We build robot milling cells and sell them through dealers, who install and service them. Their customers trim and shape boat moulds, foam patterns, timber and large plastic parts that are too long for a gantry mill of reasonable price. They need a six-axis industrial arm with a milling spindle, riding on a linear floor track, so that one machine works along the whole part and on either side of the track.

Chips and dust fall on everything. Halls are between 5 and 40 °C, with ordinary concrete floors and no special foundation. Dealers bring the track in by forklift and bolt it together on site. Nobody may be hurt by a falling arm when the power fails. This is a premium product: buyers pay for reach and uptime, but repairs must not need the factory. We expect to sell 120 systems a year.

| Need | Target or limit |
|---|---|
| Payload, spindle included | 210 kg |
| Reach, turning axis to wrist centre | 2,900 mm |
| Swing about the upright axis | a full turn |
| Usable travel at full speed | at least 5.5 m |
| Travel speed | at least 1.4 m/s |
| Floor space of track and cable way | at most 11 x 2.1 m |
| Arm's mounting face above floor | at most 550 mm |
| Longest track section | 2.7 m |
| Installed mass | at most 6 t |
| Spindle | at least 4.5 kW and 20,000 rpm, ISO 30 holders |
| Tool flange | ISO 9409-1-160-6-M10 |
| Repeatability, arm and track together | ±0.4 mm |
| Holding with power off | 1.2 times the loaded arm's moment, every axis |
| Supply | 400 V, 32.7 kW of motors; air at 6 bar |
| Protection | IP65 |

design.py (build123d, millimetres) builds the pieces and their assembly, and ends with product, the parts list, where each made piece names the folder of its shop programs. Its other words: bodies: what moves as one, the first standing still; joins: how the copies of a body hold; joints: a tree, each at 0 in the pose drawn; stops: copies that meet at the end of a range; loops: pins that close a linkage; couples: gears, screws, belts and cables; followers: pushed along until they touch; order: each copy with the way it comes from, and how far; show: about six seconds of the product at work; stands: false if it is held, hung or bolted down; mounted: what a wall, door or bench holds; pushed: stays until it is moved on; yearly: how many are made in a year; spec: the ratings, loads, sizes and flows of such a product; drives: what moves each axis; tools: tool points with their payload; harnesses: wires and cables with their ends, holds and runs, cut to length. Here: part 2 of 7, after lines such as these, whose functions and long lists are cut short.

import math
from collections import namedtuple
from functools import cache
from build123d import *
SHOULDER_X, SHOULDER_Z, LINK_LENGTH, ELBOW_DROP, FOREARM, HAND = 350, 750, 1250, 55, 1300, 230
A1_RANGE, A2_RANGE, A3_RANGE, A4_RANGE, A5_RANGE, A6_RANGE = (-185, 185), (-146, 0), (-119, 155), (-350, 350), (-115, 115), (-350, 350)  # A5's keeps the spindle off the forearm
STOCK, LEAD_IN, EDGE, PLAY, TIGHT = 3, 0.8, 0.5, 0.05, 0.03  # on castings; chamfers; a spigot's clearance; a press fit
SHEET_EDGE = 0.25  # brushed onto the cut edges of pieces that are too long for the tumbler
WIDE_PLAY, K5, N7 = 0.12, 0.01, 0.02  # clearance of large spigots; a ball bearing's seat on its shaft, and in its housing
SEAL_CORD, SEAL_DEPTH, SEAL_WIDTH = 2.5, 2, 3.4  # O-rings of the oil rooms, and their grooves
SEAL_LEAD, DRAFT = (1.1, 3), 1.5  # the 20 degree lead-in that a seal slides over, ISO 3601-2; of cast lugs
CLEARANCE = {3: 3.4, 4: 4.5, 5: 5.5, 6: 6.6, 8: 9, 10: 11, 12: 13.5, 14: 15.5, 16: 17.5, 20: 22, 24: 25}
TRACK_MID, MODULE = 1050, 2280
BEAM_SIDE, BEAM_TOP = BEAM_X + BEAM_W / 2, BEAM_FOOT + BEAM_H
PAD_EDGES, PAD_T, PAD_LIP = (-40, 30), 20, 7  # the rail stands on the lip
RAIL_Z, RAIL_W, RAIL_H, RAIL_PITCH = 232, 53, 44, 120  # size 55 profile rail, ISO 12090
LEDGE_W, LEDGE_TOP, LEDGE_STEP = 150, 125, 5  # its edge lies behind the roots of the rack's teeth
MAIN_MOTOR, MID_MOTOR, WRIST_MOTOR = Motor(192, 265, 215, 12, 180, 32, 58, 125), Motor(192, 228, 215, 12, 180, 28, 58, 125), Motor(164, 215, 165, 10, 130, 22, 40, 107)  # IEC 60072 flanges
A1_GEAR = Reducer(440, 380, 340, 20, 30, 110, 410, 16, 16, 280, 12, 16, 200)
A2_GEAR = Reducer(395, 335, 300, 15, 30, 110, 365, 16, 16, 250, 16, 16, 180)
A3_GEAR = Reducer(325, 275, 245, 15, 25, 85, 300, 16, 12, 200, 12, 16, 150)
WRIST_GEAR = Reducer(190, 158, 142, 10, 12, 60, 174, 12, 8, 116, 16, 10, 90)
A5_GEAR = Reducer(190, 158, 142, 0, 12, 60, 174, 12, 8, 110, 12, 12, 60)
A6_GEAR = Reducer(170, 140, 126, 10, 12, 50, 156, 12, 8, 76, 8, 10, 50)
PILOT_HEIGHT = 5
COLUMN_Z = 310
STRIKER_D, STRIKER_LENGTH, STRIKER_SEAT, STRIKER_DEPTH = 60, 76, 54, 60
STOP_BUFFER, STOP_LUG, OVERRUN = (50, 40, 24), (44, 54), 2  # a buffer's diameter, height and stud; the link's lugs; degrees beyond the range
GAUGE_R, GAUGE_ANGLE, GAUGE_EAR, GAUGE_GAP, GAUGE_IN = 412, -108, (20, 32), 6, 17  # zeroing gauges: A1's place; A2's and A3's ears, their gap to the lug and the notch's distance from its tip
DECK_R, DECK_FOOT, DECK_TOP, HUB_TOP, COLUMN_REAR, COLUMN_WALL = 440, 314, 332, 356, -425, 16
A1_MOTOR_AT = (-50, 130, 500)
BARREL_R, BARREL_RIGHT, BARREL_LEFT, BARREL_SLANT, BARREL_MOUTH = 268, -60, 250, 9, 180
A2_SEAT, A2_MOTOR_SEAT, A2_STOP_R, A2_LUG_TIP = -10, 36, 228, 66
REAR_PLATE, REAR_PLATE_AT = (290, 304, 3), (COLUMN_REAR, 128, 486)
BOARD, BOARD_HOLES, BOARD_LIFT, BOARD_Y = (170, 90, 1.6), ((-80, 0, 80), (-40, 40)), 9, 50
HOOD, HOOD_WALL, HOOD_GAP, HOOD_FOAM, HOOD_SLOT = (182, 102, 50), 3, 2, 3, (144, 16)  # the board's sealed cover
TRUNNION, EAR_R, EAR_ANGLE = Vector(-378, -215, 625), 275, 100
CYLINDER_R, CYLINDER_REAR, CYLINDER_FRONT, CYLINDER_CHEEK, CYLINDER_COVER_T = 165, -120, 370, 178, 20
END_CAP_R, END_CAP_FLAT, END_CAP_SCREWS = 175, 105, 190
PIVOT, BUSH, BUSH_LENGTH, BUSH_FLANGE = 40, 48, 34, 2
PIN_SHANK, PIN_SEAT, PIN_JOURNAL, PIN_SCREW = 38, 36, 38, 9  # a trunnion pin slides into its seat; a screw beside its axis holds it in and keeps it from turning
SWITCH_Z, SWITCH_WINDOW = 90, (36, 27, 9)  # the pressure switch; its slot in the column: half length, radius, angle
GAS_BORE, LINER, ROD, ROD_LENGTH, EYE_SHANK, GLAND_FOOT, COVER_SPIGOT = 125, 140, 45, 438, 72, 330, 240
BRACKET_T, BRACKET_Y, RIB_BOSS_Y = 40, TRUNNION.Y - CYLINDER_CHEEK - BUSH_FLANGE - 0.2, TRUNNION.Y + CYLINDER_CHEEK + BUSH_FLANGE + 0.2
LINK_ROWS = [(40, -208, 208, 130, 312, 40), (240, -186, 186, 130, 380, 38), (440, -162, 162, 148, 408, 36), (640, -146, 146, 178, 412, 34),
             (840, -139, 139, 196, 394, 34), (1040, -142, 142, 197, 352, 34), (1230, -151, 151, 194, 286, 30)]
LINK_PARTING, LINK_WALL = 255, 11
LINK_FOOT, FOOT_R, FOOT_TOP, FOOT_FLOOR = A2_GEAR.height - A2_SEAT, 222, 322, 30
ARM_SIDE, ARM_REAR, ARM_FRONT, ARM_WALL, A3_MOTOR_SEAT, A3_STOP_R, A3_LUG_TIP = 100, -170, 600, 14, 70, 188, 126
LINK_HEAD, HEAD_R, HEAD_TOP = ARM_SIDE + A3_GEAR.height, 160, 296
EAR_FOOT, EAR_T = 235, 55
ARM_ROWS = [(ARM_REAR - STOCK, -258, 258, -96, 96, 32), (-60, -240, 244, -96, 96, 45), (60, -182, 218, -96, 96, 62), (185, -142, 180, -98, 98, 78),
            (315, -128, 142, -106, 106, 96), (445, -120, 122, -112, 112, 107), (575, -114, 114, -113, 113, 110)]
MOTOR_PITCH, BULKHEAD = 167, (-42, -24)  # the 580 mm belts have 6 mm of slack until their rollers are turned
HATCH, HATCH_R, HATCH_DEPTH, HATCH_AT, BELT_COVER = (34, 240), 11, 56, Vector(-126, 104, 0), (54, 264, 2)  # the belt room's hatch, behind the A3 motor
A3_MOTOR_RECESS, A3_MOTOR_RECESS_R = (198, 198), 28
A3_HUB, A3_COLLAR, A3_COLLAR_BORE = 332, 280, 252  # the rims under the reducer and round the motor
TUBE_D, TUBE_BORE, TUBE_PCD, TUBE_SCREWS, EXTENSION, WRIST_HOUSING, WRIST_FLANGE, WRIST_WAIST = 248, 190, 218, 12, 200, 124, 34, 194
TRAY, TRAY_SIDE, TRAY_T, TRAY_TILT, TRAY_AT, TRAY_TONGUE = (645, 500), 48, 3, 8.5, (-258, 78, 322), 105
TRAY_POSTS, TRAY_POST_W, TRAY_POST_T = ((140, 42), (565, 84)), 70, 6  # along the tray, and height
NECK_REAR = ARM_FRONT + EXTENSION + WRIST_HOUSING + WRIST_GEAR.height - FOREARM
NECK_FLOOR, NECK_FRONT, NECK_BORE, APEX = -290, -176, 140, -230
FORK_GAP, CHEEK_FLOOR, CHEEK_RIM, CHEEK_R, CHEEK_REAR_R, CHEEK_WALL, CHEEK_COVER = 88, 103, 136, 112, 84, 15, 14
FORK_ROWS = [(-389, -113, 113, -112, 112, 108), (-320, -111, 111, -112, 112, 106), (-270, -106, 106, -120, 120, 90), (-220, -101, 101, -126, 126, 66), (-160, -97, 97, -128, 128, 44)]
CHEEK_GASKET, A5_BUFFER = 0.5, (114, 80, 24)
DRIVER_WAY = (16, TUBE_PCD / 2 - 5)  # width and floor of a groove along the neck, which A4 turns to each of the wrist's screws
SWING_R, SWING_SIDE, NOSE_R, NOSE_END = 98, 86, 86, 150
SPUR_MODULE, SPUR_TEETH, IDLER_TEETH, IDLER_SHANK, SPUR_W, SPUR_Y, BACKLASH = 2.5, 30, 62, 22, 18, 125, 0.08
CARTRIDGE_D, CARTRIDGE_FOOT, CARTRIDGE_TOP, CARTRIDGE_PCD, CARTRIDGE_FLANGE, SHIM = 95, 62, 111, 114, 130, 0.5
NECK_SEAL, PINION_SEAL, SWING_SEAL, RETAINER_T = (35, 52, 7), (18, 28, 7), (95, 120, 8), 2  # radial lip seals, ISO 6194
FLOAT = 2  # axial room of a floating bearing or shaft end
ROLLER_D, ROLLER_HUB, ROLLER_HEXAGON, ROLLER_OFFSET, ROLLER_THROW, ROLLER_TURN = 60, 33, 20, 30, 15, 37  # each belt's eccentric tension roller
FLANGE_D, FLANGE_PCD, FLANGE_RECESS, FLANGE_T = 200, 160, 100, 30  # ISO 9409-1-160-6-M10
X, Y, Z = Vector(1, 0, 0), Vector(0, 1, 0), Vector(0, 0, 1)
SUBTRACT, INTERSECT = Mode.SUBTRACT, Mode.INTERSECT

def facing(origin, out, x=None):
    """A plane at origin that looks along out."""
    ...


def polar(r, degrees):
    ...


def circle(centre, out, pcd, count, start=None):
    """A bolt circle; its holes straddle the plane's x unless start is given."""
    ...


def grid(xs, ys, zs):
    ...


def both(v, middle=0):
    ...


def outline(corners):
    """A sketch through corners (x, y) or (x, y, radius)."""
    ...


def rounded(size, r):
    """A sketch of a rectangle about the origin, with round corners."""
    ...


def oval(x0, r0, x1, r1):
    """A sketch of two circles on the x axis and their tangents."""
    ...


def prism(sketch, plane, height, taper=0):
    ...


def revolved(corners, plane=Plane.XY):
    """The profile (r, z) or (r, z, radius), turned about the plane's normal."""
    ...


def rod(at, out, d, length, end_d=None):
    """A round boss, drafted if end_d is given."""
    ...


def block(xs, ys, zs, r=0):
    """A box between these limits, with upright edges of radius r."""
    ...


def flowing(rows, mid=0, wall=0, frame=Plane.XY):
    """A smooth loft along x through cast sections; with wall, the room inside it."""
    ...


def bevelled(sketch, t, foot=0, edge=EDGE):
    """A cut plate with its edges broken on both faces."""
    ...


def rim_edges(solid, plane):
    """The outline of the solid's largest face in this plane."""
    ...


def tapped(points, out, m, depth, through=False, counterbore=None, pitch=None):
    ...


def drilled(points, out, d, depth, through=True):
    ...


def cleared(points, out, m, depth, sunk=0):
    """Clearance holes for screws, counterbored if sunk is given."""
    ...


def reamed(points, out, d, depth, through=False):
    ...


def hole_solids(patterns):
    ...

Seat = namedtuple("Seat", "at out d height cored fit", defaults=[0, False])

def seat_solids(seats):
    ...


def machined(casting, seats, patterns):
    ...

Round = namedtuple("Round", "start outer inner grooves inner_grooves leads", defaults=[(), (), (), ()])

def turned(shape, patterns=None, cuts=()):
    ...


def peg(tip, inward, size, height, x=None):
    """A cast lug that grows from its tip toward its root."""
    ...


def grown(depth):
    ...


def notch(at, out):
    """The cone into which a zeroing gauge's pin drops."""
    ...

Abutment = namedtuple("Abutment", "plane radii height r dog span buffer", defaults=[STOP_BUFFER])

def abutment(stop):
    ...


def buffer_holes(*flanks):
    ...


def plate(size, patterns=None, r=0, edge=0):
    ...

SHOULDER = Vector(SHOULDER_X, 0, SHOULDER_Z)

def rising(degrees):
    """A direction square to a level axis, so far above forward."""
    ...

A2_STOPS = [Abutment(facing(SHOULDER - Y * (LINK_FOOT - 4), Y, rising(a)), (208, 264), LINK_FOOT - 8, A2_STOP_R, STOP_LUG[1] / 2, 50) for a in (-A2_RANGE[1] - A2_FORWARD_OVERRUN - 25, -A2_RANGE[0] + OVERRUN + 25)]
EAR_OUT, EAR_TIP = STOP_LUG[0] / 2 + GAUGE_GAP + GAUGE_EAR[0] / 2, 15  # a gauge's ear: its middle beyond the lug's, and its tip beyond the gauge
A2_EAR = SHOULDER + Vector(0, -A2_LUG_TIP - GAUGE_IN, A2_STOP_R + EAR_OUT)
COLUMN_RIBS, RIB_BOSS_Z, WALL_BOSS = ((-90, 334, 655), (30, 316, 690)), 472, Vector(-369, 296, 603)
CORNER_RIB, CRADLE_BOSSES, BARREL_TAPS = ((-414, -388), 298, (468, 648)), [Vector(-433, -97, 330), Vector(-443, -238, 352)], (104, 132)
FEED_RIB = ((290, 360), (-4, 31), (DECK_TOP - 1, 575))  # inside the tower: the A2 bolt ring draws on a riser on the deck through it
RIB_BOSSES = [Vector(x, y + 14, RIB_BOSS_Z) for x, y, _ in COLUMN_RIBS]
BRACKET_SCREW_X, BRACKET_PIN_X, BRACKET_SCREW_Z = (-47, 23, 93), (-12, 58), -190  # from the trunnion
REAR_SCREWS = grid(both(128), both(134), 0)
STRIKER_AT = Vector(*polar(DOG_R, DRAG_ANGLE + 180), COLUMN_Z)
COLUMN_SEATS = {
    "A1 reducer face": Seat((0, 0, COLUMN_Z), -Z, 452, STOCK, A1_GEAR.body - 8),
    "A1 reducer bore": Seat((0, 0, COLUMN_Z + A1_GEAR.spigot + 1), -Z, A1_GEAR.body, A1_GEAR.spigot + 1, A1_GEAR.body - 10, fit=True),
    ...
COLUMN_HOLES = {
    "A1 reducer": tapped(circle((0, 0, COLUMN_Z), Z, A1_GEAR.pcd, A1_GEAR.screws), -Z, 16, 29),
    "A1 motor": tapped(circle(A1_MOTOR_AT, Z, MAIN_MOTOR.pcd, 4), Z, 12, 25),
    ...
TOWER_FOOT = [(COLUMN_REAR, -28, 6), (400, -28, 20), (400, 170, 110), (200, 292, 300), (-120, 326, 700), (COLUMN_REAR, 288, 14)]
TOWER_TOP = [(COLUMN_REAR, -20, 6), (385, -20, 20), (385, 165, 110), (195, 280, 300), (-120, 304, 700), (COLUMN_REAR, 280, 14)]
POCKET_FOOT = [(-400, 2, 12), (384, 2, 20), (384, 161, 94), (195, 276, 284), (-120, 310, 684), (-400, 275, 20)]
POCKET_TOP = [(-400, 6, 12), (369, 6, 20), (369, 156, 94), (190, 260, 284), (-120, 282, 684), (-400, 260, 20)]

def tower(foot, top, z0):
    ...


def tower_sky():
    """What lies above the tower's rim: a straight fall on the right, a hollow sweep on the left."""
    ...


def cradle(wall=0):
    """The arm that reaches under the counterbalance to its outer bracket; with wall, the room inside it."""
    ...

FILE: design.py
@cache
def column_casting():
    barrel_axis = facing(SHOULDER, Y, -Z)
    slant = Plane(SHOULDER + Y * BARREL_LEFT, Z, (*polar(1, 90 - BARREL_SLANT), 0))
    mx, my, mz = A1_MOTOR_AT
    with BuildPart() as pocket:
        add(tower(POCKET_FOOT, POCKET_TOP, DECK_TOP))
        split(bisect_by=slant.offset(2 - COLUMN_WALL), keep=Keep.BOTTOM)
    with BuildPart() as room:
        add(revolved([(0, A2_MOTOR_SEAT + STOCK), (130, A2_MOTOR_SEAT + STOCK), (136, 33), (200, 33), (214, 16), (254, 16, 12), (254, 120, 500), (218, 300), (0, 300)], barrel_axis))
        split(bisect_by=slant.offset(-COLUMN_WALL), keep=Keep.BOTTOM)
    with BuildPart() as barrel:
        add(revolved([(0, BARREL_RIGHT), (BARREL_R, BARREL_RIGHT, 6), (BARREL_R, 120, 500), (232, 300), (0, 300)], barrel_axis))
        split(bisect_by=slant, keep=Keep.BOTTOM)
        fillet(barrel.faces().filter_by(slant).edges(), 14)
    with BuildPart() as part:
        add(tower(TOWER_FOOT, TOWER_TOP, DECK_FOOT))
        add(pocket.part, mode=SUBTRACT)
        add(tower_sky(), mode=SUBTRACT)
        split(bisect_by=slant.offset(-0.5), keep=Keep.BOTTOM)
        add(barrel.part)
        add(revolved([(0, COLUMN_Z - STOCK), (222, COLUMN_Z - STOCK), (226, DECK_FOOT), (DECK_R, DECK_FOOT), (DECK_R - 1, DECK_TOP, 6), (270, DECK_TOP, 30), (228, HUB_TOP, 20), (0, HUB_TOP)]))
        add(block(both(94, mx), both(94, my), (DECK_TOP - 1, mz + STOCK), 22))
        add(rod((mx, my, HUB_TOP), Z, 164, 160, 170), mode=SUBTRACT)
        add(rod((mx, my, COLUMN_Z), Z, 70, 60, 74), mode=SUBTRACT)
        add(rod((0, 0, COLUMN_Z - STOCK), Z, A1_GEAR.body - 2 * STOCK, A1_GEAR.spigot + 2 * STOCK, A1_GEAR.body - 8), mode=SUBTRACT)
        add(cradle())
        add(cradle(COLUMN_WALL + 2), mode=SUBTRACT)
        add([rod(STRIKER_AT - Z * STOCK, Z, 90, STRIKER_DEPTH + 12, 95), rod(COLUMN_HOLES["A1 reducer"].points[8] + Z * 21, Z, 40, 24)])
        add(rod(STRIKER_AT - Z * 4, Z, STRIKER_SEAT - 2 * STOCK, STRIKER_DEPTH + 16, STRIKER_SEAT - 10), mode=SUBTRACT)
        add(rod((TRUNNION.X, RIB_BOSS_Y - STOCK, TRUNNION.Z), Y, 76, 58))
        add(rod((TRUNNION.X, RIB_BOSS_Y - 4, TRUNNION.Z), Y, BUSH - 8, 60, BUSH - 10), mode=SUBTRACT)
        add(room.part, mode=SUBTRACT)
        add(rod(SHOULDER + Y * 150, Y, 2 * BARREL_MOUTH, 200), mode=SUBTRACT)
        add(revolved([(0, -70), (252, -70), (250, A2_SEAT + 4, 10), (206, A2_SEAT + 4), (200, A2_SEAT - STOCK), (A2_GEAR.body / 2 - STOCK, A2_SEAT - STOCK), (A2_GEAR.body / 2 - 4, 9, 2), (87, 9), (87, 60), (0, 60)], barrel_axis), mode=SUBTRACT)
        add([abutment(stop) for stop in A2_STOPS])
        add(block(*FEED_RIB, 6))
        add(block(both(30, SHOULDER_X), (-40, 60), (SHOULDER_Z + BARREL_R - 8, SHOULDER_Z + BARREL_R + 11), 8))  # pad and ear of the A2 gauge
        add(peg(A2_EAR - Y * EAR_TIP, Y, GAUGE_EAR, 70, Z))
        add(peg(SHOULDER + rising(127) * 256 + Y * 205, -rising(127) - Y * 0.2, (46, 46), 11, rising(37)))  # pad on the barrel
        half, r, angle = SWITCH_WINDOW
        add(prism(oval(-half, r, half, r), facing(Vector(TRUNNION.X, -40, TRUNNION.Z) + rising(angle) * (SWITCH_Z - 3), Y, rising(angle + 90)), 55), mode=SUBTRACT)
        add(rod((290, 150, 690), Vector(-1, 0, -1), 120, 230), mode=SUBTRACT)  # way for the A2 cables
        add(prism(outline([(28, 350, 20), (230, 350, 20), (230, 598, 12), (28, 598, 12)]), Plane.YZ.offset(COLUMN_REAR - 5), 32), mode=SUBTRACT)  # window behind the rear plate
        add(block((-396, -296), (12, 250), (300, 345), 40), mode=SUBTRACT)  # cable slot through the deck
        add(prism(outline([(-396, DECK_TOP), (-280, DECK_TOP), (-280, 450, 20), (-396, 450, 20)]), Plane.XZ.offset(-330), 80), mode=SUBTRACT)  # conduit notch
        for x, y, top in COLUMN_RIBS:
            add(prism(outline([(x - 22, DECK_TOP - 1), (x + 22, DECK_TOP - 1), (x + 22, top, 20), (x - 22, top, 20)]), Plane.XZ.offset(-y), 24))  # ribs on the left wall
        (x0, x1), y, (z0, z1) = CORNER_RIB
        add(prism(outline([(x0, z0, 10), (x1, z0, 10), (x1, z1, 10), (x0, z1, 10)]), Plane.XZ.offset(-y), 18))
        add([*(rod(p, -Y, 34, 16, 38) for p in RIB_BOSSES), rod(WALL_BOSS, -Y, 26, 12, 30), *(rod(p, X, 18, 14, 21) for p in CRADLE_BOSSES)])
    return part.part


def make_rotating_column():
    mx, my, mz = A1_MOTOR_AT
    with BuildPart() as part:
        add(column_casting())
        add(block(both(96, mx), both(96, my), (mz, mz + 10)), mode=SUBTRACT)
        add(block((-470, -240), (BRACKET_Y - 10, BRACKET_Y), (395, 540)), mode=SUBTRACT)
    return machined(part.part, COLUMN_SEATS, COLUMN_HOLES)


BRACKET_OUTLINE = [(-80, -220, 14), (128, -220, 14), (128, -150, 40), (36, 56, 50), (-80, 56, 50)]
BRACKET_SEATS = {"bush bore": Seat((0, 0, BRACKET_T), -Z, BUSH, BRACKET_T, fit=True)}
BRACKET_HOLES = {"screws": cleared(grid(BRACKET_SCREW_X, BRACKET_SCREW_Z, BRACKET_T), Z, 20, BRACKET_T), "pins": reamed(grid(BRACKET_PIN_X, BRACKET_SCREW_Z, 0), -Z, 12, 22)}


def make_trunnion_bracket():
    return machined(prism(outline(BRACKET_OUTLINE), Plane.XY, BRACKET_T), BRACKET_SEATS, BRACKET_HOLES)


AIR_PORTS, AIR_SOCKET, HOOD_SCREWS = grid(both(86), -25, -20), Vector(22, -48, -20), grid(both(60), both(HOOD[1] / 2 + 4), BOARD_LIFT + HOOD_WALL)
BOARD_SCREWS = grid(*BOARD_HOLES, BOARD[2])
REAR_PLATE_HOLES = {
    "screws": drilled([p + Z * REAR_PLATE[2] for p in REAR_SCREWS], Z, 10, REAR_PLATE[2]),
    "standoffs": drilled([Vector(p.X, BOARD_Y + p.Y, REAR_PLATE[2]) for p in BOARD_SCREWS + HOOD_SCREWS], Z, 4.2, REAR_PLATE[2]),
    "air pipes": drilled([Vector(p.X, p.Y, REAR_PLATE[2]) for p in [*AIR_PORTS, AIR_SOCKET]], Z, 17, REAR_PLATE[2]),
    "air unit": cleared(grid(both(14, 22), -20, REAR_PLATE[2]), Z, 6, REAR_PLATE[2])}


def make_rear_plate():
    return plate(REAR_PLATE, REAR_PLATE_HOLES, 8, SHEET_EDGE)


# ================================================================ counterbalance: z runs from the trunnions toward the rod eye, x along the trunnions
COVER_PCD, GLAND_PCD = 270, 164
END_CAP_AT = grid(both(END_CAP_SCREWS / 2), both(END_CAP_SCREWS / 2), 0)
END_CAP_OUTLINE = [(END_CAP_R, -END_CAP_FLAT, 12), (END_CAP_R, END_CAP_FLAT, 12), (0, 198, 172), (-END_CAP_R, END_CAP_FLAT, 12), (-END_CAP_R, -END_CAP_FLAT, 12), (0, -198, 172)]
CYLINDER_SEATS = {
    "cover face": Seat((0, 0, CYLINDER_REAR), -Z, 302, CYLINDER_COVER_T + 1, COVER_SPIGOT - 10),
    "cover bore": Seat((0, 0, CYLINDER_REAR + 34), -Z, COVER_SPIGOT, 34, COVER_SPIGOT - 10, fit=True),
    "gland face": Seat((0, 0, CYLINDER_FRONT), Z, 204, STOCK, LINER - 10),
    "gland bore": Seat((0, 0, GLAND_FOOT), Z, LINER, CYLINDER_FRONT - GLAND_FOOT, LINER - 10, fit=True),
    **{f"{side} trunnion face": Seat(out * CYLINDER_CHEEK, out, 96, STOCK) for side, out in (("left", X), ("right", -X))},
    **{f"{side} trunnion bore": Seat(out * (CYLINDER_CHEEK - PIN_SEAT), out, PIN_SHANK, PIN_SEAT, fit=True) for side, out in (("left", X), ("right", -X))},
    "switch face": Seat(Vector(CYLINDER_R - 2, 0, SWITCH_Z), X, 30, STOCK)}
CYLINDER_HOLES = {"cover": tapped(circle((0, 0, CYLINDER_REAR), Z, COVER_PCD, 12, 0), -Z, 10, 24), "gland": tapped(circle((0, 0, CYLINDER_FRONT), Z, GLAND_PCD, 8), Z, 8, 20),
                  "switch": tapped([CYLINDER_SEATS["switch face"].at], X, 12, 11, True, pitch=1.5), "trunnions": tapped(grid(both(CYLINDER_CHEEK - PIN_SEAT), -PIN_SCREW, 0), [-X, X], 8, 19)}
CYLINDER_ROOM = [(0, -200), (146, -200), (146, CYLINDER_REAR - STOCK), (117, CYLINDER_REAR - STOCK), (117, -82), (153, -74, 10), (153, 326, 30), (67, 332), (67, CYLINDER_FRONT + STOCK),
                 (104, CYLINDER_FRONT + STOCK), (104, 430), (0, 430)]


@cache
def cylinder_core():
    """The nitrogen reservoir round the liner."""
    with BuildPart() as part:
        add(revolved(CYLINDER_ROOM, facing((0, 0, 0), Z, Y)))
        for out in (X, -X):
            add(rod(out * 108, out, 52, 62, 90), mode=SUBTRACT)
    return part.part


@cache
def cylinder_body():
    rear = CYLINDER_REAR - CYLINDER_COVER_T + 1
    with BuildPart() as part:
        add(revolved([(0, rear), (150, rear), (CYLINDER_R + 6, rear + 5, 3), (CYLINDER_R + 6, -85, 10), (CYLINDER_R, -70, 10), (CYLINDER_R, 346, 40), (104, 358, 8), (96, CYLINDER_FRONT + STOCK + 1), (0, CYLINDER_FRONT + STOCK + 1)], facing((0, 0, 0), Z, Y)))
        for out in (X, -X):
            add(rod(out * 140, out, 110, CYLINDER_CHEEK + STOCK - 140, 86))
    return part.part


def make_counterbalance_housing():
    return machined(cylinder_body() - cylinder_core(), CYLINDER_SEATS, CYLINDER_HOLES)


CYLINDER_COVER = Round(-CYLINDER_COVER_T, [(296, 0), (COVER_SPIGOT - WIDE_PLAY, 12), (GAS_BORE - PLAY, 24)], [(0, 8), (30, 24)],
                       [(COVER_SPIGOT - 5.6, 3.5, 8.5), (GAS_BORE - 5.6, 16, 21)])  # the piston screw's head dips into its recess
CYLINDER_COVER_HOLES = {
    "screws": cleared(circle((0, 0, -CYLINDER_COVER_T), Z, COVER_PCD, 12, 0), -Z, 10, CYLINDER_COVER_T, 11)._replace(d=12),  # ISO 273 coarse
    "end plate": tapped([p - Z * CYLINDER_COVER_T for p in END_CAP_AT], -Z, 8, CYLINDER_COVER_T, True),
    "breather": drilled(grid(0, 0, CYLINDER_COVER.inner[0][1]), Z, 6, 8),
    "filter": tapped(grid(0, 0, -CYLINDER_COVER_T), -Z, 12, 22, False, (20, 8)),
    "valve": tapped(grid(0, 95, -CYLINDER_COVER_T), -Z, 12, 32, True, (26, 14))}
GAS_LINER = Round(CYLINDER_REAR + 12, [(LINER, GLAND_FOOT - 0.2)], [(GAS_BORE, GLAND_FOOT - 0.2)], leads=[(-1, CYLINDER_REAR + 12)])
GAS_LINER_HOLES = {"gas ports": drilled([out * LINER / 2 + Z * (GLAND_FOOT - 14) for out in (X, -X)], [X, -X], 10, 8)}
# Piston and rod run on guide bands and in lip seals (ISO 5597), behind a wiper (ISO 6195); 0.2 l of oil on the gas side keeps them wet.
BAND_W, BAND_T, BAND_GAP = 10.2, 1.5, 0.6
GLAND = Round(GLAND_FOOT - 6, [(GAS_BORE - PLAY, GLAND_FOOT), (LINER - PLAY, CYLINDER_FRONT), (184, CYLINDER_FRONT + 10)], [(ROD + BAND_GAP, CYLINDER_FRONT + 10)],
              [(LINER - 5.6, 353, 358)], [*((ROD + 2 * BAND_T, z, z + BAND_W) for z in (328, 357)), (ROD + 8, 343, 349.3), (ROD + 8, 372, 377)])
GLAND_HOLES = {"screws": cleared(circle((0, 0, CYLINDER_FRONT + 10), Z, GLAND_PCD, 8), Z, 8, 10)}
PISTON = Round(-46, [(GAS_BORE - BAND_GAP, 0)], [(17.5, -17), (30, 0)], [*((GAS_BORE - 2 * BAND_T, z, z + BAND_W) for z in (-43, -15)), (GAS_BORE - 15, -28, -18)], leads=[(-1, 0)])
PISTON_ROD = Round(-16, [(30 - PLAY, 0), (ROD - PLAY, ROD_LENGTH)], grooves=[(30 - 2 * SEAL_DEPTH, *both(SEAL_WIDTH / 2, -9))], leads=[(1, ROD_LENGTH)])
PISTON_ROD_HOLES = {"piston": tapped(grid(0, 0, PISTON_ROD.start), -Z, 16, 44), "eye": tapped(grid(0, 0, ROD_LENGTH), Z, 20, 32)}
EYE_W, EYE_R = 34, 40
EYE_OUTLINE = [(-EYE_SHANK, -24), (-20, -EYE_R, 60), (EYE_R, -EYE_R, EYE_R - 1), (EYE_R, EYE_R, EYE_R - 1), (-20, EYE_R, 60), (-EYE_SHANK, 24)]
EYE_SEATS = {"bush bore": Seat((0, 0, 0), Z, BUSH, EYE_W, fit=True)}
EYE_HOLES = {"stud": tapped(grid(-EYE_SHANK, 0, EYE_W / 2), -X, 20, 32)}
PIVOT_BUSH = Round(-BUSH_LENGTH, [(BUSH + 2 * TIGHT, 0), (60, BUSH_FLANGE)], [(PIVOT, BUSH_FLANGE)])
TRUNNION_PIN = Round(-PIN_SEAT, [(PIN_SHANK - PLAY, 1), (PIVOT - 2 * PLAY, PIN_JOURNAL)])  # pressing a bush in closes its bore by half of the journal's play
TRUNNION_PIN_HOLES = {"screw": cleared(grid(-PIN_SCREW, 0, PIN_JOURNAL), Z, 8, PIN_SEAT + PIN_JOURNAL), "grease outlet": drilled(grid(PIVOT / 2, 0, 17), X, 4, PIVOT / 2 - PIN_SCREW),
                      "nipple": tapped(grid(PIN_SCREW, 0, PIN_JOURNAL), Z, 12, 19)}  # the nipple's thread also takes a puller
EYE_PIN = Round(-EAR_T - 38, [(PIVOT - 2 * PLAY, -EAR_T), (PIVOT - PLAY, 0), (78, 10)])
EYE_PIN_HOLES = {"screws": cleared(circle((0, 0, 10), Z, 60, 3), Z, 8, 10), "nipple": tapped(grid(0, 0, 10), Z, 12, 16),
                 "grease way": drilled(grid(0, 0, 10), Z, 8, EAR_T + 32, False), "grease outlet": drilled(grid(PIVOT / 2, 0, -EAR_T - 19), X, 4, PIVOT / 2)}
END_CAP_HOLES = {"screws": cleared([p + Z * 4 for p in END_CAP_AT], Z, 8, 4)}


def make_counterbalance_cover():
    return turned(CYLINDER_COVER, CYLINDER_COVER_HOLES)


def make_counterbalance_end_plate():
    return machined(bevelled(outline(END_CAP_OUTLINE), 4, edge=SHEET_EDGE), {}, END_CAP_HOLES)


def make_cylinder_liner():
    return turned(GAS_LINER, GAS_LINER_HOLES)


def make_rod_gland():
    return turned(GLAND, GLAND_HOLES)


def make_piston():
    return turned(PISTON)


def make_piston_rod():
    return turned(PISTON_ROD, PISTON_ROD_HOLES)


def make_rod_eye():
    return machined(prism(outline(EYE_OUTLINE), Plane.XY, EYE_W), EYE_SEATS, EYE_HOLES)


def make_pivot_bush():
    return turned(PIVOT_BUSH)


def make_trunnion_pin():
    return turned(TRUNNION_PIN, TRUNNION_PIN_HOLES)


def make_eye_pin():
    return turned(EYE_PIN, EYE_PIN_HOLES)


# ================================================================ link arm
EAR = Vector(*polar(EAR_R, EAR_ANGLE), 0)
ELBOW = X * LINK_LENGTH
LINK_CORE_HOLES, LINK_CORE_HOLE = (400, 790), 56
LINK_CLAMP_AT = [Vector(520, 55, 420), Vector(930, 55, 388)]
LINK_LUGS = [(Vector(A2_STOP_R, 0, A2_LUG_TIP), X), (Vector(LINK_LENGTH - A3_STOP_R, 0, A3_LUG_TIP), -X)]  # they meet the buffers, and carry the zeroing notches
HUB_RECESSES = [(0, FOOT_R - 28, LINK_FOOT + FOOT_FLOOR, A2_GEAR.out_pcd), (LINK_LENGTH, HEAD_R - 20, LINK_HEAD + FOOT_FLOOR, A3_GEAR.out_pcd)]
LINK_SEATS = {
    "A2 face": Seat(Z * LINK_FOOT, -Z, 316, STOCK, A2_GEAR.pilot - 10),
    "A2 pilot": Seat(Z * (LINK_FOOT + 6), -Z, A2_GEAR.pilot, 6, A2_GEAR.pilot - 12, fit=True),
    "A3 face": Seat(ELBOW + Z * LINK_HEAD, -Z, 249, STOCK, A3_GEAR.pilot - 10),
    "A3 pilot": Seat(ELBOW + Z * (LINK_HEAD + 6), -Z, A3_GEAR.pilot, 6, A3_GEAR.pilot - 12, fit=True),
    "ear face": Seat(EAR + Z * EAR_FOOT, -Z, 70, STOCK),
    "A2 screw face": Seat(Z * (LINK_FOOT + FOOT_FLOOR), Z, 290, STOCK, 210),
    "A3 screw face": Seat(ELBOW + Z * (LINK_HEAD + FOOT_FLOOR), Z, 236, STOCK, 160),
    "pin face": Seat(EAR + Z * (EAR_FOOT + EAR_T), Z, 84, STOCK),
    "pin bore": Seat(EAR + Z * (EAR_FOOT - 1), Z, PIVOT, EAR_T + 1, fit=True)}
LINK_HOLES = {
    "A2": cleared(circle(Z * (LINK_FOOT + FOOT_FLOOR), Z, A2_GEAR.out_pcd, A2_GEAR.out_screws), Z, 16, FOOT_FLOOR),
    "A3": cleared(circle(ELBOW + Z * (LINK_HEAD + FOOT_FLOOR), Z, A3_GEAR.out_pcd, A3_GEAR.out_screws), Z, 16, FOOT_FLOOR),
    "eye pin": tapped(circle(EAR + Z * (EAR_FOOT + EAR_T), Z, 60, 3), Z, 8, 18),
    **{f"notch {k + 2}": notch(p + out * (STOP_LUG[0] / 2 + grown(GAUGE_IN)) + Z * GAUGE_IN, out) for k, (p, out) in enumerate(LINK_LUGS)},
    "clamps": tapped(LINK_CLAMP_AT, Z, 12, 24, True),
    "drains": drilled([*circle(Z * (LINK_FOOT + FOOT_FLOOR - 4), Z, 340, 4), *circle(ELBOW + Z * (LINK_HEAD + FOOT_FLOOR - 4), Z, 261, 4)], Z, 6, 30)}


def link_hub(x, r, foot, top, face_r, pilot):
    return revolved([(0, foot + 8), (pilot / 2 - 5, foot + 8), (pilot / 2 - STOCK, foot - STOCK), (face_r, foot - STOCK), (face_r + 4, foot + 4), (r - 4, foot + 4, 14), (r, LINK_PARTING), (r - 3, top, 14), (0, top)], facing((x, 0, 0), Z, X if x == 0 else -X))


def hub_recess(x, r, floor, pcd):
    return revolved([(0, floor - 4), (pcd / 2 - 20, floor - 4), (pcd / 2 - 15, floor + STOCK), (pcd / 2 + 15, floor + STOCK), (pcd / 2 + 20, floor - 4), (r - 3, floor - 4, 3), (r + 3, floor + 220), (0, floor + 220)],
                    facing((x, 0, 0), Z, Y))


@cache
def link_body():
    with BuildPart() as part:
        add(flowing(LINK_ROWS, LINK_PARTING))
        add(link_hub(0, FOOT_R, LINK_FOOT, FOOT_TOP, 153, A2_GEAR.pilot))
        add(link_hub(LINK_LENGTH, HEAD_R, LINK_HEAD, HEAD_TOP, 122, A3_GEAR.pilot))
        for out, height in ((Z, EAR_FOOT + EAR_T + STOCK - LINK_PARTING), (-Z, LINK_PARTING - EAR_FOOT - 5)):  # in an overrun the piston rod passes beside the ear
            add(prism(oval(170, 95, EAR_R, 50), facing(Z * LINK_PARTING, out, EAR.normalized()), height, 3))
        add(rod(EAR + Z * (EAR_FOOT - STOCK), Z, 62, 11, 67))
        add([hub_recess(*recess) for recess in HUB_RECESSES], mode=SUBTRACT)
        for p, _ in LINK_LUGS:
            add(peg(p, Z, STOP_LUG, 76))
        for p in LINK_CLAMP_AT:
            add(rod(p, -Z, 46, 18, 56))
    return part.part


@cache
def link_core():
    with BuildPart() as part:
        add(flowing(LINK_ROWS, LINK_PARTING, LINK_WALL))
        add(rod((0, 0, 100), Z, 2 * FOOT_R - 24, 300), mode=SUBTRACT)
        add(rod(ELBOW + Z * 100, Z, 2 * HEAD_R - 10, 300), mode=SUBTRACT)
        for p, _ in LINK_LUGS:
            add(rod(p + Z * 62, Z, 110, 34, 100), mode=SUBTRACT)
        for x, z in zip(LINK_CORE_HOLES, (200, 90)):
            add(revolved([(0, z), (LINK_CORE_HOLE / 2 - 2, z), (LINK_CORE_HOLE / 2 + 2, LINK_PARTING), (LINK_CORE_HOLE / 2 - 3, 440), (0, 440)], facing((x, 0, 0), Z)))
    return part.part


def make_link_arm():
    return machined(link_body() - link_core(), LINK_SEATS, LINK_HOLES)


# ================================================================ forearm
A3_CENTRE = Z * ELBOW_DROP
WRIST_MOTOR_AT = grid(ARM_REAR, 0, (MOTOR_PITCH, -MOTOR_PITCH, 0))  # A4, A5, A6
A3_STOP = Abutment(facing(A3_CENTRE - Y * (LINK_HEAD - 7), Y, rising(sum(A3_RANGE) / 2)), (174, 228), LINK_HEAD - 7, A3_STOP_R, STOP_LUG[1] / 2, 360 + A3_RANGE[0] - A3_RANGE[1] - 2 * OVERRUN)
A3_EAR, ARM_BOSSES = A3_CENTRE - Vector(0, A3_LUG_TIP + GAUGE_IN, A3_STOP_R + EAR_OUT), grid(both(38), 104, -130)
RETAINER_SCREW, RETAINER_WAY = 52, (Y - Z).normalized()
TRAY_FRAME = Pos(TRAY_AT) * Rot(0, TRAY_TILT, 0)
TRAY_FEET = [TRAY_FRAME * Pos(x, -TRAY_AT[1], -height) for x, height in TRAY_POSTS]
TRAY_UP = Plane(TRAY_FRAME).z_dir
ARM_CLAMP_AT, ARM_CLAMP_OUT = [Vector(440, 0, 132), Vector(-125, 102, 175)], [Z, Y]
ROLLER_AT = grid(BULKHEAD[0], -ROLLER_OFFSET, both(-MOTOR_PITCH / 2))
ROLLER_SCREW_AT = [p + Vector(0, v, -math.copysign(u, p.Z)) for p in ROLLER_AT for u, v in [polar(ROLLER_THROW, ROLLER_TURN)]]
HATCH_PLANE, A3_MOTOR_PLANE, HATCH_FACE = facing(HATCH_AT, Y), facing(A3_CENTRE + Y * A3_MOTOR_SEAT, Y), ((-166, -95), (-150, 170))
BELT_COVER_HOLES = {"screws": drilled(grid(both(22), (-120, -40, 40, 120), BELT_COVER[2]), Z, 5, BELT_COVER[2])}
ARM_SEATS = {
    "A3 reducer face": Seat(A3_CENTRE - Y * ARM_SIDE, -Y, 340, STOCK, A3_GEAR.body - 10),
    "A3 reducer bore": Seat(A3_CENTRE - Y * (ARM_SIDE - A3_GEAR.spigot - 1), -Y, A3_GEAR.body, A3_GEAR.spigot + 1, A3_GEAR.body - 10, fit=True),
    "A3 motor bore": Seat(A3_CENTRE + Y * (A3_MOTOR_SEAT - 6), Y, MID_MOTOR.spigot, 6, 170, fit=True),
    **{f"motor bore {k + 4}": Seat(p + X * 26, -X, WRIST_MOTOR.spigot, 26, 120, fit=True) for k, p in enumerate(WRIST_MOTOR_AT)},
    **{f"pulley bearing {k + 4}": Seat((BULKHEAD[0] + 10 + FLOAT, 0, p.Z), -X, 55, 10 + FLOAT, fit=True) for k, p in enumerate(WRIST_MOTOR_AT[:2])},
    "shaft bearing": Seat((BULKHEAD[0] + 13, 0, 0), -X, 80 - N7, 13, 68, fit=True),
    "front face": Seat(X * ARM_FRONT, X, 256, STOCK, 180),
    "front bore": Seat(X * (ARM_FRONT - 6), X, TUBE_BORE, 6, 180, fit=True)}
ARM_HOLES = {
    "A3 reducer": tapped(circle(A3_CENTRE - Y * ARM_SIDE, Y, A3_GEAR.pcd, A3_GEAR.screws), -Y, 12, 23),
    "A3 motor": tapped(circle(A3_CENTRE + Y * A3_MOTOR_SEAT, Y, MID_MOTOR.pcd, 4), Y, 12, 24),
    "wrist motors": tapped([q for p in WRIST_MOTOR_AT for q in circle(p, X, WRIST_MOTOR.pcd, 4)], -X, 10, 19),
    "front": tapped(circle(X * ARM_FRONT, X, TUBE_PCD, TUBE_SCREWS), X, 10, 24),
    "buffers": buffer_holes((A3_STOP, -1), (A3_STOP, 1)),
    "bosses": tapped(ARM_BOSSES, Y, 8, 12),
    "retainer": tapped([X * BULKHEAD[0] + RETAINER_WAY * r for r in both(RETAINER_SCREW)], -X, 6, BULKHEAD[1] - BULKHEAD[0], True),
    "tray": tapped([(foot * Pos(x, 0, 0)).position for foot in TRAY_FEET for x in both(20)], TRAY_UP, 8, 17),
    "bolt ways": drilled([Vector(ARM_REAR, p.Y, p.Z) for p in ROLLER_SCREW_AT], -X, 16, 25),  # the rollers' bolts go in here, under the A6 motor's flange
    "belt cover": tapped([HATCH_PLANE.from_local_coords((p.X, p.Y)) for p in BELT_COVER_HOLES["screws"].points], Y, 4, 11),
    "rollers": tapped(ROLLER_SCREW_AT, -X, 8, BULKHEAD[1] - BULKHEAD[0], True),
    "clamps": tapped(ARM_CLAMP_AT, ARM_CLAMP_OUT, 12, 30, True),
    "earth": tapped(grid(-120, 96, -160), Y, 8, 18, True),
    "gauge": tapped([A3_EAR - Z * (GAUGE_EAR[0] / 2 + grown(EAR_TIP))], -Z, 8, GAUGE_EAR[0] + 1, True)}

@cache
def arm_body():
    with BuildPart() as hatch_pad:  # cast round, so that milling leaves a blunt edge
        add(prism(rounded([v + 4 for v in BELT_COVER[:2]], 10), HATCH_PLANE.offset(STOCK).reverse(), 45, -2))
        fillet(hatch_pad.edges().group_by(Axis.Y)[-1], 8)
    with BuildPart() as part:
        add(flowing(ARM_ROWS, frame=Plane.XZ))
        add(revolved([(0, 556), (108, 556), (TUBE_D / 2, 572, 4), (TUBE_D / 2, ARM_FRONT + STOCK + 1), (0, ARM_FRONT + STOCK + 1)], facing((0, 0, 0), X)))
        add(rod(A3_CENTRE - Y * (ARM_SIDE + STOCK), Y, A3_HUB, ARM_SIDE + STOCK - 2, A3_HUB + 7))
        add(rod(A3_CENTRE + Y * TUBE_D / 2, -Y, A3_COLLAR, TUBE_D / 2 - 2, A3_COLLAR + 10))
        add([abutment(A3_STOP), peg(A3_EAR - Y * EAR_TIP, Y, GAUGE_EAR, 66, Z), *(rod(p, -Y, 26, 12, 29) for p in ARM_BOSSES)])
        for foot in TRAY_FEET:
            add(foot * prism(outline([(-38, -24, 8), (38, -24, 8), (38, 24, 8), (-38, 24, 8)]), facing((0, 0, 0), -Z), 34))
        for p, out in zip(ARM_CLAMP_AT, ARM_CLAMP_OUT):
            add(rod(p, -out, 46, 30, 54))
        add(rod(A3_CENTRE - Y * (ARM_SIDE + 5), Y, A3_GEAR.body - 2 * STOCK, 23, A3_GEAR.body - 8), mode=SUBTRACT)
        add(rod(A3_CENTRE + Y * (A3_MOTOR_SEAT + STOCK), Y, A3_COLLAR_BORE - 4, 60, A3_COLLAR_BORE), mode=SUBTRACT)
        add(prism(rounded((BELT_COVER[0], 400), 5), HATCH_PLANE.offset(STOCK), 30, -2), mode=SUBTRACT)
        add(hatch_pad.part)
    return part.part


@cache
def arm_core():
    """Belt room and shaft room, parted by a bulkhead."""
    with BuildPart() as part:
        add(flowing(ARM_ROWS, wall=ARM_WALL, frame=Plane.XZ))
        add(block((ARM_REAR + 25, 545), (-200, 200), (-300, 300)), mode=INTERSECT)
        add(block(BULKHEAD, (-200, 200), (-300, 300)), mode=SUBTRACT)
        add(rod(A3_CENTRE - Y * 66, -Y, 330, 40, 336), mode=SUBTRACT)
        add(rod(A3_CENTRE + Y * 50, Y, 262, 50, 280), mode=SUBTRACT)
        add(rod((-60, 0, 0), X, 72, 60))
        add(rod(A3_CENTRE + X * 5 - Y * 140, Y, 54, 110, 57))
        add(rod(A3_CENTRE + Y * 48, Y, 174, 90, 171))
        add(prism(rounded([v - 4 for v in HATCH], HATCH_R), HATCH_PLANE.offset(-60), 90, DRAFT))
        for p in WRIST_MOTOR_AT:
            add(rod(p - X * 60, X, WRIST_MOTOR.spigot - 2 * STOCK, 88))
        add([rod(X * 530, X, TUBE_BORE - 2 * STOCK, 100), rod(X * (ARM_FRONT + STOCK), X, TUBE_D + 12, 68)])
    return part.part


def make_arm_housing():
    with BuildPart() as part:
        add(arm_body())
        add(arm_core(), mode=SUBTRACT)
        split(bisect_by=Plane.YZ.offset(ARM_REAR))
        add(block(HATCH_FACE[0], (HATCH_AT.Y, TUBE_D), HATCH_FACE[1]), mode=SUBTRACT)
        add(prism(rounded(HATCH, HATCH_R), HATCH_PLANE.offset(-HATCH_DEPTH), TUBE_D), mode=SUBTRACT)
        add(prism(rounded(A3_MOTOR_RECESS, A3_MOTOR_RECESS_R), A3_MOTOR_PLANE, TUBE_D), mode=SUBTRACT)
        for cut in seat_solids(ARM_SEATS):
            add(cut, mode=SUBTRACT)
        fillet(rim_edges(part.part, Plane.YZ.offset(ARM_REAR)), EDGE)
        for plane in (Plane.YZ.offset(ARM_FRONT), Plane.XZ.offset(ARM_SIDE), Plane.XZ.offset(-TUBE_D / 2)):
            chamfer(rim_edges(part.part, plane), EDGE)
        add(hole_solids(ARM_HOLES), mode=SUBTRACT)
    return part.part


def make_belt_cover():
    """With it off, both belts can be plucked, and spanners reach the rollers' hexagons and bolts; no motor comes off."""
    return plate(BELT_COVER, BELT_COVER_HOLES, 8)


def belt_gasket_outline():
    with BuildSketch() as sketch:
        RectangleRounded(*BELT_COVER[:2], 8)
        RectangleRounded(*HATCH, HATCH_R, mode=SUBTRACT)
        with Locations(*((p.X, p.Y) for p in BELT_COVER_HOLES["screws"].points)):
            Circle(2.5, mode=SUBTRACT)
    return sketch.sketch


def make_belt_cover_gasket():
    return prism(belt_gasket_outline(), Plane.XY, CHEEK_GASKET)


ARM_EXTENSION = Round(-PILOT_HEIGHT, [(TUBE_BORE - WIDE_PLAY, 0), (TUBE_D, EXTENSION)], [(176, 20), (TUBE_BORE, EXTENSION)])
EXTENSION_HOLES = {"screws": cleared(circle(Z * EXTENSION, Z, TUBE_PCD, TUBE_SCREWS), Z, 10, EXTENSION, 11), "wrist": tapped(circle(Z * EXTENSION, Z, TUBE_PCD, TUBE_SCREWS, 0), Z, 10, 24)}
A4_NOTCH = WRIST_HOUSING - 5
# Its waist leaves the flange screws open, so that the wrist comes off as a unit
WRIST_TUBE = Round(-PILOT_HEIGHT, [(TUBE_BORE - WIDE_PLAY, 0), (TUBE_D - 2, WRIST_FLANGE), (WRIST_WAIST, WRIST_HOUSING)], [(164, 92), (WRIST_GEAR.body, WRIST_HOUSING)])
WRIST_TUBE_HOLES = {
    "screws": cleared(circle(Z * WRIST_FLANGE, Z, TUBE_PCD, TUBE_SCREWS, 0), Z, 10, WRIST_FLANGE, 11),
    "reducer": tapped(circle(Z * WRIST_HOUSING, Z, WRIST_GEAR.pcd, WRIST_GEAR.screws), Z, 8, 20),
    "notch": notch(Vector(0, -WRIST_WAIST / 2, A4_NOTCH), -Y)}
RETAINER_HOLES = {"shaft": drilled([Z * RETAINER_T], Z, 74, RETAINER_T), "screws": cleared(grid(both(RETAINER_SCREW), 0, RETAINER_T), Z, 6, RETAINER_T)}


def make_bearing_retainer():
    with BuildSketch() as plan:
        Circle(43)
        SlotCenterToCenter(2 * RETAINER_SCREW, 16)
        fillet([v for v in plan.vertices() if abs(v.X) < 43 and abs(v.Y) > 1], 6)
    return machined(prism(plan.sketch, Plane.XY, RETAINER_T), {}, RETAINER_HOLES)


def make_arm_extension():
    return turned(ARM_EXTENSION, EXTENSION_HOLES)


def make_wrist_housing():
    return turned(WRIST_TUBE, WRIST_TUBE_HOLES)


# ================================================================ wrist
def oil_holes(points, out, wall):
    return {"oil ways": drilled(points, out, 8, wall), "oil plugs": tapped(points, out, 10, 13, pitch=1)}


CHEEK_SCREWS = [*(polar(CHEEK_R - CHEEK_WALL / 2, a) for a in (50, -50, 100, -100)), (-125, 89.5), (-125, -89.5),
                *((APEX + u, v) for u, v in (polar(CHEEK_REAR_R - CHEEK_WALL / 2, a) for a in (100, -100, 155, -155)))]
A5_GAUGE_X = CHEEK_R - CHEEK_WALL / 2  # the gauge holds the right cover down here, and a screw the left one
CARTRIDGE_AT = [(X * APEX, Y), (X * APEX, -Y), (X * 0, -Y)]
FORK_SEATS = {
    "skirt": Seat(X * NECK_REAR, -X, 198, NECK_REAR - FORK_ROWS[0][0] - 1, 0),
    "A4 pilot": Seat(X * (NECK_REAR + 6), -X, WRIST_GEAR.pilot, 6, 44, fit=True),
    "shaft seal": Seat(X * (NECK_REAR + 6 + NECK_SEAL[2]), -X, NECK_SEAL[1], NECK_SEAL[2], 44, fit=True),
    "cover face": Seat(X * NECK_FRONT, X, 172, STOCK, 130),
    "neck bore": Seat(X * (NECK_FRONT - 6), X, NECK_BORE + 4, 6, 130, fit=True),
    "screw face": Seat(X * NECK_FLOOR, X, NECK_BORE - 2, STOCK, 44),
    "shaft bearing": Seat(X * (NECK_FLOOR - 10), X, 55 - N7, 10, 44, fit=True),
    "A5 reducer bore": Seat(Y * (FORK_GAP - 2), Y, A5_GEAR.body, CHEEK_FLOOR - FORK_GAP + 2, A5_GEAR.body - 10, fit=True),
    **{f"cartridge bore {k + 1}": Seat(p + out * (50 if p.X else FORK_GAP - 2), out, CARTRIDGE_D, CHEEK_FLOOR - (50 if p.X else FORK_GAP - 2), 82, fit=True) for k, (p, out) in enumerate(CARTRIDGE_AT)}}
FORK_HOLES = {
    "A4": cleared(circle(X * NECK_REAR, X, WRIST_GEAR.out_pcd, WRIST_GEAR.out_screws), -X, 10, NECK_FLOOR - NECK_REAR),
    "neck cover": tapped(circle(X * NECK_FRONT, X, 157, 4), X, 5, 11),
    "A5 reducer": tapped(circle(Y * CHEEK_FLOOR, Y, A5_GEAR.pcd, A5_GEAR.screws), Y, 8, CHEEK_FLOOR - FORK_GAP, True),
    **{f"cartridge {k + 1}": tapped(circle(p + out * CHEEK_FLOOR, out, CARTRIDGE_PCD, 4), out, 6, 15, not p.X) for k, (p, out) in enumerate(CARTRIDGE_AT)},
    **{f"{side} idler": reamed([X * APEX / 2 + out * CHEEK_FLOOR], out, IDLER_SHANK, CHEEK_FLOOR - FORK_GAP, True) for side, out in (("left", Y), ("right", -Y))},
    **{f"{side} cover": tapped([Vector(u, 0, v) + out * CHEEK_RIM for u, v in CHEEK_SCREWS], out, 5, 14) for side, out in (("left", Y), ("right", -Y))},
    "A4 gauge": tapped(grid(ARM_FRONT + EXTENSION + A4_NOTCH - FOREARM, 0, FORK_ROWS[0][1]), -Z, 8, 14, True),
    "gauge way": drilled(grid(A5_GAUGE_X, -CHEEK_RIM, 0), -Y, 6.8, CHEEK_RIM - FORK_GAP),
    "A5 gauge": tapped(grid(A5_GAUGE_X, both(CHEEK_RIM), 0), [-Y, Y], 8, 14),
    "cheek plugs": tapped(grid(0, both(119), -CHEEK_R - 1), -Z, 10, CHEEK_WALL + 2, True, pitch=1),
    **oil_holes([Vector(APEX, 0, -102)], -Z, 33)}


def cheek(inset=0):
    return oval(APEX, CHEEK_REAR_R - inset, 0, CHEEK_R - inset)


@cache
def fork_body():
    with BuildPart() as part:
        for y, inset in ((-CHEEK_RIM - STOCK, 0), (0, -5), (CHEEK_RIM + STOCK, 0)):
            with BuildSketch(Plane.XZ.offset(y)):
                add(cheek(inset))
        loft(ruled=True)
        add(flowing(FORK_ROWS, frame=Plane.XZ))
        for out in (Y, -Y):
            add(prism(cheek(CHEEK_WALL + 2), facing(out * (CHEEK_RIM + STOCK), -out), CHEEK_RIM - CHEEK_FLOOR, 2), mode=SUBTRACT)
    return part.part


@cache
def fork_core():
    """The gap between the cheeks, the gear room in the neck, and the skirt's hollow."""
    with BuildPart() as part:
        add(prism(outline([(NECK_FRONT + STOCK, -88), (-215, -140), (150, -140), (150, 140), (-215, 140), (NECK_FRONT + STOCK, 88)]), Plane.XZ.offset(-FORK_GAP), 2 * FORK_GAP))
        add(revolved([(0, -420), (120, -420), (120, FORK_ROWS[0][0] + 1), (96, FORK_ROWS[0][0] + 1), (96, NECK_REAR - STOCK), (24, NECK_REAR - STOCK), (24, NECK_FLOOR + STOCK), (NECK_BORE / 2, NECK_FLOOR + STOCK), (NECK_BORE / 2, -160), (0, -160)], facing((0, 0, 0), X, Z)))
        for p, out in CARTRIDGE_AT:
            add(rod(p, out, CARTRIDGE_D - 4, 150, CARTRIDGE_D - 10))
        add(rod((0, 0, 0), Y, A5_GEAR.body - 2, 150, A5_GEAR.body - 8))
    return part.part


def make_wrist_fork():
    with BuildPart() as part:
        add(fork_body())
        add(fork_core(), mode=SUBTRACT)
        for out in (Y, -Y):
            split(bisect_by=facing(out * CHEEK_RIM, -out))
            add(prism(cheek(CHEEK_WALL), facing(out * CHEEK_FLOOR, out), 40), mode=SUBTRACT)
        add(block((FORK_ROWS[0][0], APEX), both(DRIVER_WAY[0] / 2), (DRIVER_WAY[1], TUBE_D)), mode=SUBTRACT)
    return machined(part.part, FORK_SEATS, FORK_HOLES)


CHEEK_COVER_HOLES = {"screws": cleared([Vector(u, v, CHEEK_COVER) for u, v in CHEEK_SCREWS], Z, 5, CHEEK_COVER, 4), "gauge": cleared(grid(A5_GAUGE_X, 0, CHEEK_COVER), Z, 8, CHEEK_COVER)}
CHEEK_COVER_ROOM, CHEEK_COVER_EDGE = 11, 1.5


def make_cheek_cover():
    with BuildPart() as part:
        add(prism(cheek(), Plane.XY, CHEEK_COVER))
        chamfer(part.edges().group_by(Axis.Z)[-1], CHEEK_COVER_EDGE)
        add(prism(cheek(CHEEK_WALL), Plane.XY, CHEEK_COVER_ROOM), mode=SUBTRACT)
        add(hole_solids(CHEEK_COVER_HOLES), mode=SUBTRACT)
    return part.part


def cheek_gasket_outline():
    with BuildSketch() as sketch:
        add(cheek())
        add(cheek(CHEEK_WALL), mode=SUBTRACT)
        with Locations(*CHEEK_SCREWS):
            Circle(3, mode=SUBTRACT)
        with Locations((A5_GAUGE_X, 0)):
            Circle(CLEARANCE[8] / 2, mode=SUBTRACT)
    return sketch.sketch


def make_cheek_gasket():
    return prism(cheek_gasket_outline(), Plane.XY, CHEEK_GASKET)


NECK_COVER = Round(-5.5, [(NECK_BORE + 4 - PLAY, 0), (168, 4), (A5_BUFFER[1] - 0.1, 4 + A5_BUFFER[2])], grooves=[(NECK_BORE + 1.2, -4, -1.6)])
NECK_COVER_HOLES = {"screws": cleared(circle(Z * 4, Z, 157, 4), Z, 5, 4)}
CLAMP_RING_HOLES = {"screws": cleared(circle(Z * RETAINER_T, Z, WRIST_GEAR.out_pcd, WRIST_GEAR.out_screws), Z, 10, RETAINER_T), "shaft": drilled([Z * RETAINER_T], Z, 51, RETAINER_T)}


def make_neck_clamp_ring():
    """It carries the heads of the A4 screws, and holds the A5 shaft's bearing in."""
    return machined(rod((0, 0, 0), Z, NECK_BORE - 4, RETAINER_T), {}, CLAMP_RING_HOLES)


def make_neck_cover():
    return turned(NECK_COVER, NECK_COVER_HOLES)


A5_FACE = CHEEK_FLOOR + A5_GEAR.flange_t - A5_GEAR.height
A6_BEARING_X, SUPPORT_Y, FLANGE_NECK = 88, SWING_SIDE - SWING_SEAL[2] - 13, 12
A6_NOTCH, A6_GAUGE_OUT = polar(94, 135), rising(170)  # the gauge leans, so that it comes out over the housing
A6_GAUGE = Vector(HAND - FLANGE_T + FLANGE_NECK, *A6_NOTCH) + A6_GAUGE_OUT * 80
A5_SCREW_AT = circle(Y * A5_FACE, Y, A5_GEAR.out_pcd, A5_GEAR.out_screws)
SWING_SEATS = {
    "left face": Seat(Y * SWING_SIDE, Y, 200, STOCK, 150),
    "A5 reducer room": Seat(Y * A5_FACE, Y, A5_GEAR.body + 4, SWING_SIDE - A5_FACE),
    "A5 pilot": Seat(Y * (A5_FACE - 6), Y, A5_GEAR.pilot, 6, fit=True),
    "right face": Seat(-Y * SWING_SIDE, -Y, 200, STOCK, 100),
    "support bearing": Seat(-Y * SUPPORT_Y, -Y, 120 - N7, SWING_SIDE - SUPPORT_Y, 104, fit=True),
    "A6 reducer face": Seat(X * NOSE_END, X, 180, STOCK, 128),
    "A6 reducer bore": Seat(X * (NOSE_END - A6_GEAR.spigot - 1), X, A6_GEAR.body, A6_GEAR.spigot + 1, 128, fit=True),
    "pinion bearing": Seat(X * A6_BEARING_X, X, 72 - N7, 20, 62, fit=True)}
SWING_HOLES = {
    "A5": tapped(A5_SCREW_AT[1:-1], Y, 12, 26),
    "A5 over the pinion": tapped([A5_SCREW_AT[0], A5_SCREW_AT[-1]], Y, 12, 30, True),
    "A6 reducer": tapped(circle(X * NOSE_END, X, A6_GEAR.pcd, A6_GEAR.screws), X, 8, 20),
    "gauge": tapped([A6_GAUGE], A6_GAUGE_OUT, 8, 14, True),
    **oil_holes([Vector(1 - SWING_R, -30, 0)], -X, 54)}


@cache
def swing_body():
    side = SWING_SIDE + STOCK
    with BuildPart() as part:
        add(revolved([(0, -side), (SWING_R - 3, -side), (SWING_R, 0), (SWING_R - 3, side), (0, side)], facing((0, 0, 0), Y, -X)))
        add(revolved([(0, 0), (NOSE_R - 8, 0), (NOSE_R - 6, 85, 80), (NOSE_R, 115, 60), (NOSE_R, NOSE_END + STOCK), (0, NOSE_END + STOCK)], facing((0, 0, 0), X, Z)))
        add(peg(A6_GAUGE - A6_GAUGE_OUT * 6.5 - Y * 9, Y, (12, 18), 9 - A6_GAUGE.Y, A6_GAUGE_OUT))
        add(rod(Y * (A5_FACE + STOCK), Y, A5_GEAR.body - 3, 35, A5_GEAR.body - 1), mode=SUBTRACT)
    return part.part


@cache
def swing_core():
    with BuildPart() as part:
        add(revolved([(0, -12), (36, -12, 10), (54, 30, 20), (56, 130), (0, 130)], facing((0, 0, 0), -Y, -X)))
        add(revolved([(0, 0), (33, 0), (33, A6_BEARING_X + 20), (62, A6_BEARING_X + 20, 8), (67, 140), (67, 200), (0, 200)], facing((0, 0, 0), X, Z)))
    return part.part


def make_swing_housing():
    return machined(swing_body() - swing_core(), SWING_SEATS, SWING_HOLES)


TOOL_FLANGE = Round(0, [(A6_GEAR.output, FLANGE_NECK), (FLANGE_D, FLANGE_T)], [(A6_GEAR.pilot, 6), (30, 22), (FLANGE_RECESS, FLANGE_T)])
TOOL_FLANGE_HOLES = {
    "reducer": cleared(circle(Z * 22, Z, A6_GEAR.out_pcd, A6_GEAR.out_screws), Z, 10, 22, 10),
    "tool": tapped(circle(Z * FLANGE_T, Z, FLANGE_PCD, 6, 0), Z, 10, 18, True),
    "pin": reamed(grid(0, FLANGE_PCD / 2, FLANGE_T), Z, 10, 10),
    "notch": notch(Vector(*A6_NOTCH, FLANGE_NECK), -Z)}


def make_tool_flange():
    return turned(TOOL_FLANGE, TOOL_FLANGE_HOLES)


# ================================================================ track
def box_section(w, h, wall, r, plane, length):
    with BuildPart() as part:
        with BuildSketch(plane):
            RectangleRounded(w, h, r)
            RectangleRounded(w - 2 * wall, h - 2 * wall, r - wall, mode=SUBTRACT)
        extrude(amount=length / 2, both=True)
    return part.part


def screw_row(length):
    return [RAIL_PITCH * (k + 0.5) - length / 2 for k in range(length // RAIL_PITCH)]


RAIL_PAD_HOLES = {"rail": tapped(grid(screw_row(MODULE), 0, PAD_T), Z, 14, PAD_T, True)}
LEDGE_X = -BEAM_SIDE - LEDGE_W / 2
